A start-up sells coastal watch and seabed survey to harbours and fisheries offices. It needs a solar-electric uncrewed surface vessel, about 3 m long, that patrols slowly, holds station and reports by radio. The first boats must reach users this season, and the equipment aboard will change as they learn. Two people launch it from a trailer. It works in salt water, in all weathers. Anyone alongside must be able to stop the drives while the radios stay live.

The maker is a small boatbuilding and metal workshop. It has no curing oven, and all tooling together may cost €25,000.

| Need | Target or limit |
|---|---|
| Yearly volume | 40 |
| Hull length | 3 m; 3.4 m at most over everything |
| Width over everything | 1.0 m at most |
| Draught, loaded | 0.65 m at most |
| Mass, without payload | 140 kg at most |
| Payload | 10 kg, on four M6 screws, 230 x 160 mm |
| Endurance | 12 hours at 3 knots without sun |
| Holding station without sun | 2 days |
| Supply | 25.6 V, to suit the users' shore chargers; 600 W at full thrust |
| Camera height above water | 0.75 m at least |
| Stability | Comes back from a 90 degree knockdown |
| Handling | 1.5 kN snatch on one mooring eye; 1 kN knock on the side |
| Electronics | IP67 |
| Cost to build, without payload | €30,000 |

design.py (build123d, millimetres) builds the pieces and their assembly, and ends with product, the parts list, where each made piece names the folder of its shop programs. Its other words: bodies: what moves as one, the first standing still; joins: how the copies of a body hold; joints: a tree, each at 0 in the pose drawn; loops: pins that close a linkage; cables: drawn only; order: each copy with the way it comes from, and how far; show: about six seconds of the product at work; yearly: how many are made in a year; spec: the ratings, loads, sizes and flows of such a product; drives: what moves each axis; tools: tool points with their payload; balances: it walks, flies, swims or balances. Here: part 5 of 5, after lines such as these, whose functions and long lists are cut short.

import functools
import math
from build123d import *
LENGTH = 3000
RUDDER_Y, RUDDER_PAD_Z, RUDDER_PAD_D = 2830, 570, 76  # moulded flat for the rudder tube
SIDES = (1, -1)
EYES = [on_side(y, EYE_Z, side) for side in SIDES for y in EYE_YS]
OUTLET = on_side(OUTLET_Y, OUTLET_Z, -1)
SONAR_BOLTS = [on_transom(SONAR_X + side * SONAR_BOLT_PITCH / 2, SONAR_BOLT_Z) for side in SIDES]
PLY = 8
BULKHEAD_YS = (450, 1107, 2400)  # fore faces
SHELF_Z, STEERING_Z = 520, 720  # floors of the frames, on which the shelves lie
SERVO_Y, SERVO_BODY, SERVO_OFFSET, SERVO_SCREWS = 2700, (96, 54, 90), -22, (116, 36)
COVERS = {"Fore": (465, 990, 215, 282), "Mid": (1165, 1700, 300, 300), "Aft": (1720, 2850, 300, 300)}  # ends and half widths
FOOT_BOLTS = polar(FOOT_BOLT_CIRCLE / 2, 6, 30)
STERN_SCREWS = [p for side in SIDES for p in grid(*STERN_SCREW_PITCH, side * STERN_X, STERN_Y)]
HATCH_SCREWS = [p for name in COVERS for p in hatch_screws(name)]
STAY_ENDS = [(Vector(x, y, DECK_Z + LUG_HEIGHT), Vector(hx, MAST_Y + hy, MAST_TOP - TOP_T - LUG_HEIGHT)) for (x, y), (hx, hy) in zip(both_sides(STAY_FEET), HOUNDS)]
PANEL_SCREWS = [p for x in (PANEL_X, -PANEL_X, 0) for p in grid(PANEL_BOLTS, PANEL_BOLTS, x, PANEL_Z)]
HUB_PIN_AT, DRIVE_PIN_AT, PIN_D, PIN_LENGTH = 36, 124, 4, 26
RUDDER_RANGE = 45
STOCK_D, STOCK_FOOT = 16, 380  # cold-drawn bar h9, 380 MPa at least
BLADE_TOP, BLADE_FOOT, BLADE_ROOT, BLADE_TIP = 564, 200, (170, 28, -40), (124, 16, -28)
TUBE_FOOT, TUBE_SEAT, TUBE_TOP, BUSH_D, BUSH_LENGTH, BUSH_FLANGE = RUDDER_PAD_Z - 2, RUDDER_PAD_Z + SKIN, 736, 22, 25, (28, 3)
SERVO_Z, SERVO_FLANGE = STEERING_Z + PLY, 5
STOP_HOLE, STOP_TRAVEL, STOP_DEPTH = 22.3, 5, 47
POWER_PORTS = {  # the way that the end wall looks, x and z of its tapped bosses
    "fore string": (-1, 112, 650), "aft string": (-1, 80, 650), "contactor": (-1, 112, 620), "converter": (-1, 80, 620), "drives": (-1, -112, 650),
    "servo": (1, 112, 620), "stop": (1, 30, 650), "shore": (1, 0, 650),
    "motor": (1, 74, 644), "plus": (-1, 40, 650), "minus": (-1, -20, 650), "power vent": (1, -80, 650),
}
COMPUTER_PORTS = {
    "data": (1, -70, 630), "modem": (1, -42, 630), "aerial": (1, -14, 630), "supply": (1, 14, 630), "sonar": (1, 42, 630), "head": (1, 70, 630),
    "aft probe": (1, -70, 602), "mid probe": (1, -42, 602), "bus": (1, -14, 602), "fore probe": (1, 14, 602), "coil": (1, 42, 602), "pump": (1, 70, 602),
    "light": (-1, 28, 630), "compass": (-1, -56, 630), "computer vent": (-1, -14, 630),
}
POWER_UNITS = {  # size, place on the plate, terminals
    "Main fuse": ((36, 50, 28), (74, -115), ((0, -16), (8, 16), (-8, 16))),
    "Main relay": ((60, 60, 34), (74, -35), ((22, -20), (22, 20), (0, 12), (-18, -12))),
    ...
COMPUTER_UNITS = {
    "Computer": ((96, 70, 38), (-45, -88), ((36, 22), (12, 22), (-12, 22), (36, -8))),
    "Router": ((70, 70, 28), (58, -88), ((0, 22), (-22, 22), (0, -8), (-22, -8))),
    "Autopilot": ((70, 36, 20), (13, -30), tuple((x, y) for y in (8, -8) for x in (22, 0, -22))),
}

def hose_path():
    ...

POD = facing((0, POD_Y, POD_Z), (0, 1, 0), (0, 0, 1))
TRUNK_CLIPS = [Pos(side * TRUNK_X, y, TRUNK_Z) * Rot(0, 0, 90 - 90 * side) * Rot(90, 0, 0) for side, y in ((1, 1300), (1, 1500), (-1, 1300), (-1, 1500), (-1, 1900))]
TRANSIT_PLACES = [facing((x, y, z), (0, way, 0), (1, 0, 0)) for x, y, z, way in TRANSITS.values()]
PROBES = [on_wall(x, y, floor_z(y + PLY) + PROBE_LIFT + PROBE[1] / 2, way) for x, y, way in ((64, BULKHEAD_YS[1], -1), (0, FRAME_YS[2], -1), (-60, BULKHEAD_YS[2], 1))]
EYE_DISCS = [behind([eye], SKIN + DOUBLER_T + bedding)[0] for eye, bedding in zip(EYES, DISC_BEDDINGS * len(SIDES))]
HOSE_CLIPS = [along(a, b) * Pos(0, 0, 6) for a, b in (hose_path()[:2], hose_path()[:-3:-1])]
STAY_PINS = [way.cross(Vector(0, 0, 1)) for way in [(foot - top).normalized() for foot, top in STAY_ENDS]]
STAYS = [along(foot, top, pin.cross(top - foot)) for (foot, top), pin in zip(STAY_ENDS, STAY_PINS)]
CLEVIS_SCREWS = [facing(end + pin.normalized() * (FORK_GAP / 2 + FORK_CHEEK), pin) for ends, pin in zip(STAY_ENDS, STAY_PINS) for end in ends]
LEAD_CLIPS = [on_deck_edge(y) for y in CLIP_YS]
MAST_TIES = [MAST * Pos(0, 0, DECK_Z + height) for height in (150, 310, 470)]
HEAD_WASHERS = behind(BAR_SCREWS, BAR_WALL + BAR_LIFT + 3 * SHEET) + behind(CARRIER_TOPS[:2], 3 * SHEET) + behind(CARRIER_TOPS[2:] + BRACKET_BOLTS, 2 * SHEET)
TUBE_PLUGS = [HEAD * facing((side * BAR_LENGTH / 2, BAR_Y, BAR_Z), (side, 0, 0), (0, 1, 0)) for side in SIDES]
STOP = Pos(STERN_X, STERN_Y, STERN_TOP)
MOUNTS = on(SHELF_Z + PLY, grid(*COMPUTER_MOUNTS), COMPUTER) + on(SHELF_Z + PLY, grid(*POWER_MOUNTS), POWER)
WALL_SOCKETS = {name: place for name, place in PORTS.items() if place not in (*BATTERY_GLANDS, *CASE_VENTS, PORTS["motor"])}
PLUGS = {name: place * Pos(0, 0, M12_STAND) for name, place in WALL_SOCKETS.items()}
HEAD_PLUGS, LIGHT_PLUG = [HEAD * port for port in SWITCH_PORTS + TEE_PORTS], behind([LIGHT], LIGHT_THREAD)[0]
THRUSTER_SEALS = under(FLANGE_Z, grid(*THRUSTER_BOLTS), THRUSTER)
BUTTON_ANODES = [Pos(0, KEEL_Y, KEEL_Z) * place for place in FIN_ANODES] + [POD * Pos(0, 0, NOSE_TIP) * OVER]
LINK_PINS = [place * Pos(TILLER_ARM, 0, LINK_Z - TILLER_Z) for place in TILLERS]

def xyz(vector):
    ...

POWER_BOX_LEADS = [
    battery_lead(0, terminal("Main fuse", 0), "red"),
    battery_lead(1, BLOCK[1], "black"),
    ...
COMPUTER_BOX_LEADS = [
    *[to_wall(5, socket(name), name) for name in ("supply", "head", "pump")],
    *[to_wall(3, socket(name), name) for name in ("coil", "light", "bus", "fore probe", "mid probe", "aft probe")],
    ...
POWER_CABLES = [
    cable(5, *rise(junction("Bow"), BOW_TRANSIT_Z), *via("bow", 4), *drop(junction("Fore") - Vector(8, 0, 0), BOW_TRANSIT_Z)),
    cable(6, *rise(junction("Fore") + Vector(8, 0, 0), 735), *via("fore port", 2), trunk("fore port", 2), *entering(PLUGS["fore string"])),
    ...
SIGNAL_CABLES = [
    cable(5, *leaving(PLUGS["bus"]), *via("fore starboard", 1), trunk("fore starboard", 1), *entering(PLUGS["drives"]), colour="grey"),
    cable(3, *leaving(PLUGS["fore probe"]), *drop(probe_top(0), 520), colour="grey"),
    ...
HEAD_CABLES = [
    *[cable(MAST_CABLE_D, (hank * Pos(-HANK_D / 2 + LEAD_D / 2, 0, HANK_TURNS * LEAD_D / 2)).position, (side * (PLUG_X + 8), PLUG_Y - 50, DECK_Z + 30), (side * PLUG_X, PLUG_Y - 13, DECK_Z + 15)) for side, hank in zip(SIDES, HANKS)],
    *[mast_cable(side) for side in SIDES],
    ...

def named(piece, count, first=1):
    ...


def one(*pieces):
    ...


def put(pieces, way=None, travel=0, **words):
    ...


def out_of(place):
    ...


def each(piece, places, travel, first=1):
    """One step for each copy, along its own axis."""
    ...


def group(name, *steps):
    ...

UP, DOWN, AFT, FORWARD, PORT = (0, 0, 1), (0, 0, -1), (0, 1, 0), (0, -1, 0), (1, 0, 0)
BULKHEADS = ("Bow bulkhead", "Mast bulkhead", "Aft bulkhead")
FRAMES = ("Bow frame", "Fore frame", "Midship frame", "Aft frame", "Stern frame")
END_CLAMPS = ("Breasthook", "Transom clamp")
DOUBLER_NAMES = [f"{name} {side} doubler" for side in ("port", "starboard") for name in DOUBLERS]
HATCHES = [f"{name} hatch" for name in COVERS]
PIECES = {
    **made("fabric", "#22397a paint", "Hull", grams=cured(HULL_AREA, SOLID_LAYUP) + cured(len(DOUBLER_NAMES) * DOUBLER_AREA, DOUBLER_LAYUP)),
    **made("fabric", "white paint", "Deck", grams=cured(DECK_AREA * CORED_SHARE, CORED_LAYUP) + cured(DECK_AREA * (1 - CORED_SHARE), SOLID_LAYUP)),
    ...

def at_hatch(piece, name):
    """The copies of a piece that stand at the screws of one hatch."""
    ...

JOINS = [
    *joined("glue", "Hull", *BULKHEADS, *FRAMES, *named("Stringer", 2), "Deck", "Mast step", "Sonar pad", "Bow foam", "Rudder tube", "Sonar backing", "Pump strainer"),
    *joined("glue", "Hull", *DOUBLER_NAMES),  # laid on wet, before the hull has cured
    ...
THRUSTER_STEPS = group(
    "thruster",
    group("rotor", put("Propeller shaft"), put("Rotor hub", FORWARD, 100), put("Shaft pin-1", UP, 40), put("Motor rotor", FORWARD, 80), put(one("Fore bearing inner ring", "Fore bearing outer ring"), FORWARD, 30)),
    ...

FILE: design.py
RUDDER_STEPS = [
    group("rudder tube", put("Rudder tube"), put("Rudder bush-1", DOWN, 40), put("Rudder bush-2", UP, 60), put("Stock seal-1", UP, 30), put("Stock seal-2", UP, 30)),
    put("@rudder tube", UP, 250),
    group("steering shelf", put("Steering shelf"), put(one("Rudder servo", "Rudder servo output"), UP, 110), put(named("Servo screw", 4) + named("Stop post", 2), UP, 40), put(named("Stop sleeve", 2), UP, 40), put(named("Steering washer", 2, 7), UP, 20), put(named("Stop screw", 2), UP, 60), put(named("Steering washer", 6), DOWN, 100), put(named("Steering nut", 6), DOWN, 100)),
    put("@steering shelf", UP, 180),
    group("rudder", put("Rudder stock"), put("Rudder blade", DOWN, 200), put(named("Blade pin", 2), PORT, 40)),
    put("@rudder", DOWN, 400),
    put("Thrust washer", UP, 70),
    put("Tiller key", PORT, 10),
    put(named("Tiller", 2), UP, 70),
    put(named("Tiller screw", 2), FORWARD, 30),
    put(named("Link spacer", 2), UP, 50),
    group("drag link", put("Drag link"), *[put(names, way, 30) for k, way in ((1, AFT), (2, FORWARD)) for names in ([f"Link nut-{k}"], [f"Rod end-{k}", f"Rod end ball-{k}"])]),
    put("@drag link", UP, 50),
    put(named("Link screw", 2), UP, 60),
]


def shelf_steps(shelf, first, path):
    steps = [put(shelf), *[put([f"Mount stud-{k}", f"Mount rubber-{k}", f"Mount stud-{k + len(MOUNTS)}"], UP, 30) for k in range(first, first + 4)]]
    return [group(shelf.lower(), *steps, put(named("Mount washer", 4, first), DOWN, 20), put(named("Mount nut", 4, first), DOWN, 20)), put(f"@{shelf.lower()}", path=path)]


ENTRIES = dict(zip(
    [*WALL_SOCKETS, "motor", "plus", "minus", "power vent", "computer vent"],
    named("Wall socket", len(WALL_SOCKETS)) + one("Thruster socket") + named("Battery gland", 2) + named("Membrane vent", 2, 4),
))
ENTRY_PLUGS = dict(zip([*PLUGS, "motor"], [*named("Cable plug", len(PLUGS)), "Thruster plug-2"]))


def in_wall(pieces, ports, way):
    """What goes into the end wall of a case that looks this way."""
    return [copy for name, copy in pieces.items() if name in ports and ports[name][0] == way]


def box_steps(box, plate, units, screws, ports, first, screws_from):
    """The case is wired on the bench, and plugged in once it stands on its mounts."""
    bench = [put(box), put(plate, UP, 140), put(units, UP, 140), put(screws + named("Plate screw", 4, screws_from), UP, 140)]
    bench += [put(in_wall(ENTRIES, ports, way), (0, way, 0), 20) for way in SIDES]
    afloat = [put(named(name, 4, first + len(MOUNTS)), UP, 260) for name in ("Mount washer", "Mount nut")]
    afloat += [put(in_wall(ENTRY_PLUGS, ports, way), path=[[0, 18 * way, 0], [0, 0, 90], [0, -70 * way, 0], [0, 0, 150]]) for way in SIDES]
    return [group(box.lower(), *bench), put(f"@{box.lower()}", UP, 270), *afloat], [put(f"{box} lid", UP, 170), put(named("Lid screw", 4, screws_from), UP, 170)]


POWER_STEPS, POWER_LID = box_steps("Power box", "Power plate", one(*list(POWER_UNITS)[:-4]) + named("Branch fuse", 2) + named("Solar regulator", 2), named("Thread-locked screw", 2 * len(POWER_UNITS)), POWER_PORTS, 5, 1)
COMPUTER_STEPS, COMPUTER_LID = box_steps("Computer box", "Computer plate", one(*COMPUTER_UNITS) + named("Standoff", 4), named("Thread-locked screw", 2 * len(COMPUTER_UNITS), 2 * len(POWER_UNITS) + 1), COMPUTER_PORTS, 1, 5)
DECK_STEPS = group(
    "deck",
    put("Deck"),
    put(named("Sheer clamp", 2) + one(*END_CLAMPS, *[f"{hatch} ring" for hatch in HATCHES]) + named("Stern backing", 2), DOWN, 40),
    put(named("Rivet nut", len(HATCH_SCREWS)), UP, 30),
    group("mast post", put("Mast post"), put("Post cap", UP, 30), put(named("Cap pin", 2), UP, 30)),
    put("@mast post", DOWN, 20),
    put("Bow solar module", UP, 40),
    put(one("Bow light", "Bow light lens", "Bow light cap"), UP, 40),
    put(one("Deck gland", "Membrane vent") + named("Deck socket", 2) + named("Hank rail", 2) + named("Stay eye", 4), UP, 40),
    put(named("Gland nut", 3) + named("Socket nut", 2) + named("Rail washer", 4) + named("Stay washer", 4), DOWN, 40),
    put(named("Rail screw", 4) + named("Stay nut", 4), DOWN, 40),
)
HEAD_STEPS = group(
    "head",
    put("Head plate"),
    put(one("Panel carrier", "Lidar bracket"), UP, 30),
    put(named("Head screw", 2), UP, 30),
    put(named("Cable bush", 2, 5), AFT, 30),
    put(named("Head screw", 2, 3), DOWN, 30),
    *[step for name in ("Head washer", "Head nut") for step in each(name, HEAD_WASHERS[4:], 20, 5)],
    put(named("Camera", 3) + one("Network switch"), DOWN, 30),
    put("Lidar", UP, 30),
    put(named("Sensor screw", 8), UP, 20),
    put(named("Sensor screw", 2, 9), DOWN, 20),
    put("Masthead junction", AFT, 30),
    put(named("Sensor screw", 2, 11), FORWARD, 20),
)
MAST_STEPS = group(
    "mast",
    put("Mast"),
    put("Mast foot", DOWN, 60),
    put("Mast top", UP, 30),
    put("Head cradle", UP, 30),
    put(named("Stay eye", 4, 5), DOWN, 40),
    put(named("Stay washer", 4, 5), UP, 70),
    put(named("Stay nut", 4, 5), UP, 70),
    HEAD_STEPS,
    put("@head", UP, 70),
    put(named("Cradle screw", 2) + named("Bar spacer", 2), UP, 30),
    group("cross bar", put("Cross bar"), *each("Bar plug", TUBE_PLUGS, 20), put("Aerial post", UP, 20), put("GNSS aerial", UP, 20), put("Aerial screw", DOWN, 90)),
    put("@cross bar", UP, 200),
    put(named("Bar screw", 2), UP, 70),
    put(named("Head washer", 4), DOWN, 20),
    put(named("Head nut", 4), DOWN, 20),
    put(named("Panel aerial", 2) + one("Radio"), UP, 200),
    put(named("Panel screw", len(PANEL_SCREWS)), AFT, 20),
    put(one("Whip base", "Whip"), UP, 60),
    *each("Cable plug", HEAD_PLUGS, 30, len(PLUGS) + 1),
)
ORDER = [
    put("Hull"),  # in its mould, then in a cradle
    *[put(one(*names), (-side, 0, 0), 100) for side, names in zip(SIDES, (DOUBLER_NAMES[:2], DOUBLER_NAMES[2:]))],
    *each("Eye seal", EYES, 20),
    *each("Backing disc", EYE_DISCS, 20),
    *each("Eye bolt", EYES, 50),
    *each("Eye nut", EYE_DISCS, 30),
    put("Skin fitting", out_of(OUTLET), 100),
    put("Skin fitting nut", -out_of(OUTLET), 80),
    put("Sonar backing", -out_of(SONAR_BOLTS[0]), 20),
    put("Sonar bracket", out_of(SONAR_BOLTS[0]), 30),
    put(named("Sonar screw", 2), out_of(SONAR_BOLTS[0]), 35),
    *[put(named(name, 2), -out_of(SONAR_BOLTS[0]), 20) for name in ("Sonar washer", "Sonar nut")],
    put("Sonar transducer", DOWN, 30),
    put("Sonar head", UP, 30),
    put(one("Keel plate", "Sonar pad", "Strut backing") + named("Stringer", 2), UP, 410),

    put(one(*BULKHEADS[:2], *FRAMES), UP, 410),
    put("Bow foam", in_place="poured"),
    put("Membrane vent-3", AFT, 30),
    put(one("Gland nut-8") + named("Drain valve", 2), FORWARD, 30),
    put(named("Keel floor", 2), UP, 400),
    group("keel", put("Keel"), put(named("Bolt O-ring", 2), UP, 10), *each("Button anode", BUTTON_ANODES[:2], 20), *each("Anode screw", BUTTON_ANODES[:2], 20)),
    put("@keel", DOWN, 30),
    put(named("Keel washer", 2), UP, 400),
    put(named("Keel bolt", 2), UP, 430),
    put(one("Pump strainer", "Bilge pump"), UP, 400),
    THRUSTER_STEPS,
    put("@thruster", DOWN, 130),
    put(named("Bolt seal", 4), DOWN, 10),
    put(named("Thruster bolt", 4), DOWN, 45),
    put(named("Thruster washer", 4), UP, 300),
    put(named("Thruster nut", 4), UP, 300),
    put("Thruster plug", UP, 200),
    *RUDDER_STEPS,
    put("Mast step", UP, 400),
    put("Step collar", UP, 400),
    put(named("Long foam block", 2) + named("Short foam block", 2), UP, 270),
    put(named("Cable clip", len(TRUNK_CLIPS)), UP, 140),
    put("Cable clip-6", path=[[0, 0, 10], [40, 40, 0], [0, 0, 260]]),
    put("Battery tray", UP, 350),
    put(named("Battery chock", 2), UP, 350),
    *shelf_steps("Computer shelf", 1, [[0, 0, 320]]),
    *shelf_steps("Payload shelf", 5, [[0, 0, 40], [0, 20, 0], [0, 0, 280]]),
    group("aft bulkhead", put("Aft bulkhead"), put("Drain valve-3", AFT, 30)),
    put("@aft bulkhead", UP, 320),
    *[step for name in ("Cable transit", "Transit seal", "Transit cap") for step in each(name, TRANSIT_PLACES, 30)],
    *each("Leak probe", PROBES, 20),
    put(one("Bow port", "Inertial unit"), AFT, 30),
    *each("Hose clip", HOSE_CLIPS, 30),  # they come on the hose and are tightened last
    put("Bilge hose", in_place="threaded"),
    DECK_STEPS,
    put("@deck", UP, 400),
    put(f"Cable plug-{len(PLUGS) + len(HEAD_PLUGS) + 1}", path=[[0, 0, -45], [0, 300, 0], [0, 0, 120]]),  # through the fore hatch and the bow port
    put("Bow port lid", path=[[0, 70, 0], [0, 0, 160]]),
    *POWER_STEPS,
    *POWER_LID,
    *COMPUTER_STEPS,
    put("Interface board", UP, 250),
    put(named("Board screw", 4), UP, 250),
    *COMPUTER_LID,
    put("Battery", UP, 350),
    put(named("Battery strap", 2), in_place="tied"),  # they are led under the tray before the battery goes in
    put(named("Battery lug", 2), UP, 120),
    put(named("Terminal bolt", 2), UP, 130),
    put(named("Terminal boot", 2), UP, 130),
    put(named("Stern gasket", 2) + one("Mast gasket", *[f"{hatch} gasket" for hatch in HATCHES]), UP, 20),
    *[step for name, pull, battens in zip(COVERS, named("Cover pull", 3), ([], ["Cover batten-1"], ["Cover batten-2"])) for step in (
        group(f"{name.lower()} cover", put(f"{name} hatch cover"), put(one(f"{name} solar module", pull) + at_hatch("Cover ferrule", name), UP, 40), *[put(batten, DOWN, 20) for batten in battens]),
        put(f"@{name.lower()} cover", UP, 60),
    )],
    put(named("Stern box spacer", len(STERN_SCREWS)), UP, 20),
    put(named("Stern box", 2), UP, 20),
    put(named("Stern box washer", len(STERN_SCREWS)), UP, 80),
    put(named("Stern box screw", len(STERN_SCREWS)) + named("Hatch screw", len(HATCH_SCREWS)), UP, 80),
    put(named("Cable bush", 4), UP, 70),
    put(one("Shore socket", "Power switch", "Switch cap"), FORWARD, 30),
    put(one("Cellular aerial", "Membrane vent-2"), AFT, 30),
    *[put(named("Gland nut", 2, first), path=[[0, way * 26, 0], [0, 0, 60]]) for first, way in zip((4, 6), SIDES)],
    group("stop lid", put("Stop box lid"), put(one("Emergency stop body", "Emergency stop knob"), UP, 30), put("Emergency stop nut", DOWN, 30), put("Emergency stop contacts", DOWN, 30)),
    put("@stop lid", UP, 60),
    group("modem lid", put("Modem box lid"), put("Satellite modem", DOWN, 30)),
    put("@modem lid", UP, 60),
    put(named("Lid screw", 8, 9), UP, 40),
    MAST_STEPS,
    put("@mast", UP, 30),
    *[put(name, path=[[0, 0, 40], xyz((7 * x, 7 * y, 100))]) for k, (x, y) in enumerate(FOOT_BOLTS, 1) for name in (f"Bolt seal-{k + len(THRUSTER_SEALS)}", f"Mast bolt-{k}")],
    *[step for k, (name, place) in enumerate(zip(one("Fore stay-1", "Aft stay-1", "Fore stay-2", "Aft stay-2"), STAYS), 1) for step in (
        group(f"stay {k}", put(name), put(f"Rigging nut-{k}", -out_of(place), 40), put(f"Rigging screw-{k}", -out_of(place), 40)),
        put(f"@stay {k}", -out_of(place), 35, turn={"at": xyz(STAY_ENDS[k - 1][1]), "axis": xyz(STAY_PINS[k - 1].normalized()), "angle": 6}),
    )],
    *each("Clevis screw", CLEVIS_SCREWS, 15),
    put(named("Deck plug", 2) + one("Lead saddle") + named("Lead clip", len(LEAD_CLIPS)), UP, 30),
    put(named("Cable hank", 2), in_place="wound"),
    put(named("Mast tie", len(MAST_TIES)), in_place="tied"),
]


def tiller_set(k):
    return [f"{name}-{k}" for name in ("Tiller", "Tiller screw", "Link spacer", "Rod end ball", "Link screw")]


product = {
    "name": "Solar-electric uncrewed surface vessel (boat), 3 m",
    "yearly": 40,
    "pieces": PIECES,
    "bodies": {
        "hull": one("Hull"),
        "propeller": one("Propeller shaft", "Rotor hub", "Motor rotor", "Fore bearing inner ring", "Aft bearing inner ring", "Seal sleeve", "Sleeve O-ring", "Propeller", "Propeller washer", "Propeller nut", "Anode") + named("Shaft pin", 2),
        "rudder": one("Rudder stock", "Rudder blade", "Tiller key") + named("Blade pin", 2) + tiller_set(1),
        "servo arm": one("Rudder servo output") + tiller_set(2),
        "drag link": one("Drag link") + named("Rod end", 2) + named("Link nut", 2),
        "stop knob": one("Emergency stop knob"),
    },
    "joins": JOINS,
    "joints": [
        {"name": "propeller", "type": "hinge", "on": "hull", "moves": "propeller", "at": xyz((POD * Pos(0, 0, DRIVE_PIN_AT)).position), "axis": xyz(FORWARD)},  # positive drives ahead
        {"name": "rudder", "type": "hinge", "on": "hull", "moves": "rudder", "at": [0, RUDDER_Y, TUBE_FOOT], "axis": xyz(UP), "range": [-RUDDER_RANGE, RUDDER_RANGE]},
        {"name": "servo arm", "type": "hinge", "on": "hull", "moves": "servo arm", "at": [0, SERVO_Y, SERVO_Z], "axis": xyz(UP)},  # arm and link have the rudder's range, through the loop
        {"name": "drag link", "type": "hinge", "on": "servo arm", "moves": "drag link", "at": xyz(LINK_PINS[1].position), "axis": xyz(UP)},
        {"name": "stop button", "type": "slide", "on": "hull", "moves": "stop knob", "at": xyz(STOP.position), "axis": xyz(DOWN), "range": [0, STOP_TRAVEL]},  # it latches down, and a twist lets it go
    ],
    "loops": [{"between": ["drag link", "rudder"], "at": xyz(LINK_PINS[0].position), "axis": xyz(UP)}],
    "drives": [
        {"joint": "propeller", "by": one("Motor stator", "Motor rotor"), "rated": 2.4, "peak": 4, "speed": 9000, "brake": False},
        {"joint": "rudder", "by": one("Rudder servo", "Rudder servo output"), "rated": 12, "peak": 20, "speed": 36, "brake": False},  # through the drag link, one to one
    ],
    "tools": [{"on": "Payload shelf-1", "at": [0, BULKHEAD_YS[2] - 115, SHELF_Z + PLY], "payload_kg": 10}],
    "balances": True,  # it floats, and rights itself from 130 degrees of heel, but not from upside down; ashore it needs a cradle
    "cables": POWER_BOX_LEADS + COMPUTER_BOX_LEADS + POWER_CABLES + SIGNAL_CABLES + HEAD_CABLES,
    "order": ORDER,
    "show": [
        {"move": {"propeller": 720}, "seconds": 1, "steady": True},
        {"move": {"propeller": 2160, "rudder": 40}, "seconds": 1.3, "steady": True},
        {"move": {"propeller": 5040, "rudder": -40}, "seconds": 2.4, "steady": True},
        {"move": {"propeller": 6480, "rudder": 0}, "seconds": 1.3, "steady": True},
    ],
    "spec": {
        "size": [LENGTH, None, None],
        "grams": 110000,
        "volts": 25.6,
        "watts": 600,  # at full thrust
        "ip": 67,
        "run_hours": 12,  # at three knots, which take 198 W, without sun
        "flows": [{"of": "water", "bar": 0.3, "in": xyz(hose_path()[0] - Vector(6, 0, 0)), "out": xyz(OUTLET.position), "bore": 14}],
        "loads": [
            {"joint": "propeller", "newton_metres": 4},
            {"joint": "rudder", "newton_metres": 20},
            {"on": "Propeller-1", "newtons": 200, "way": xyz(FORWARD)},
            {"on": "Rudder blade-1", "newtons": 270, "way": xyz(PORT), "at": [BLADE_TIP[1] / 2, RUDDER_Y + 20, STOCK_FOOT]},  # hard over in the propeller's wash
        ],
    },
}
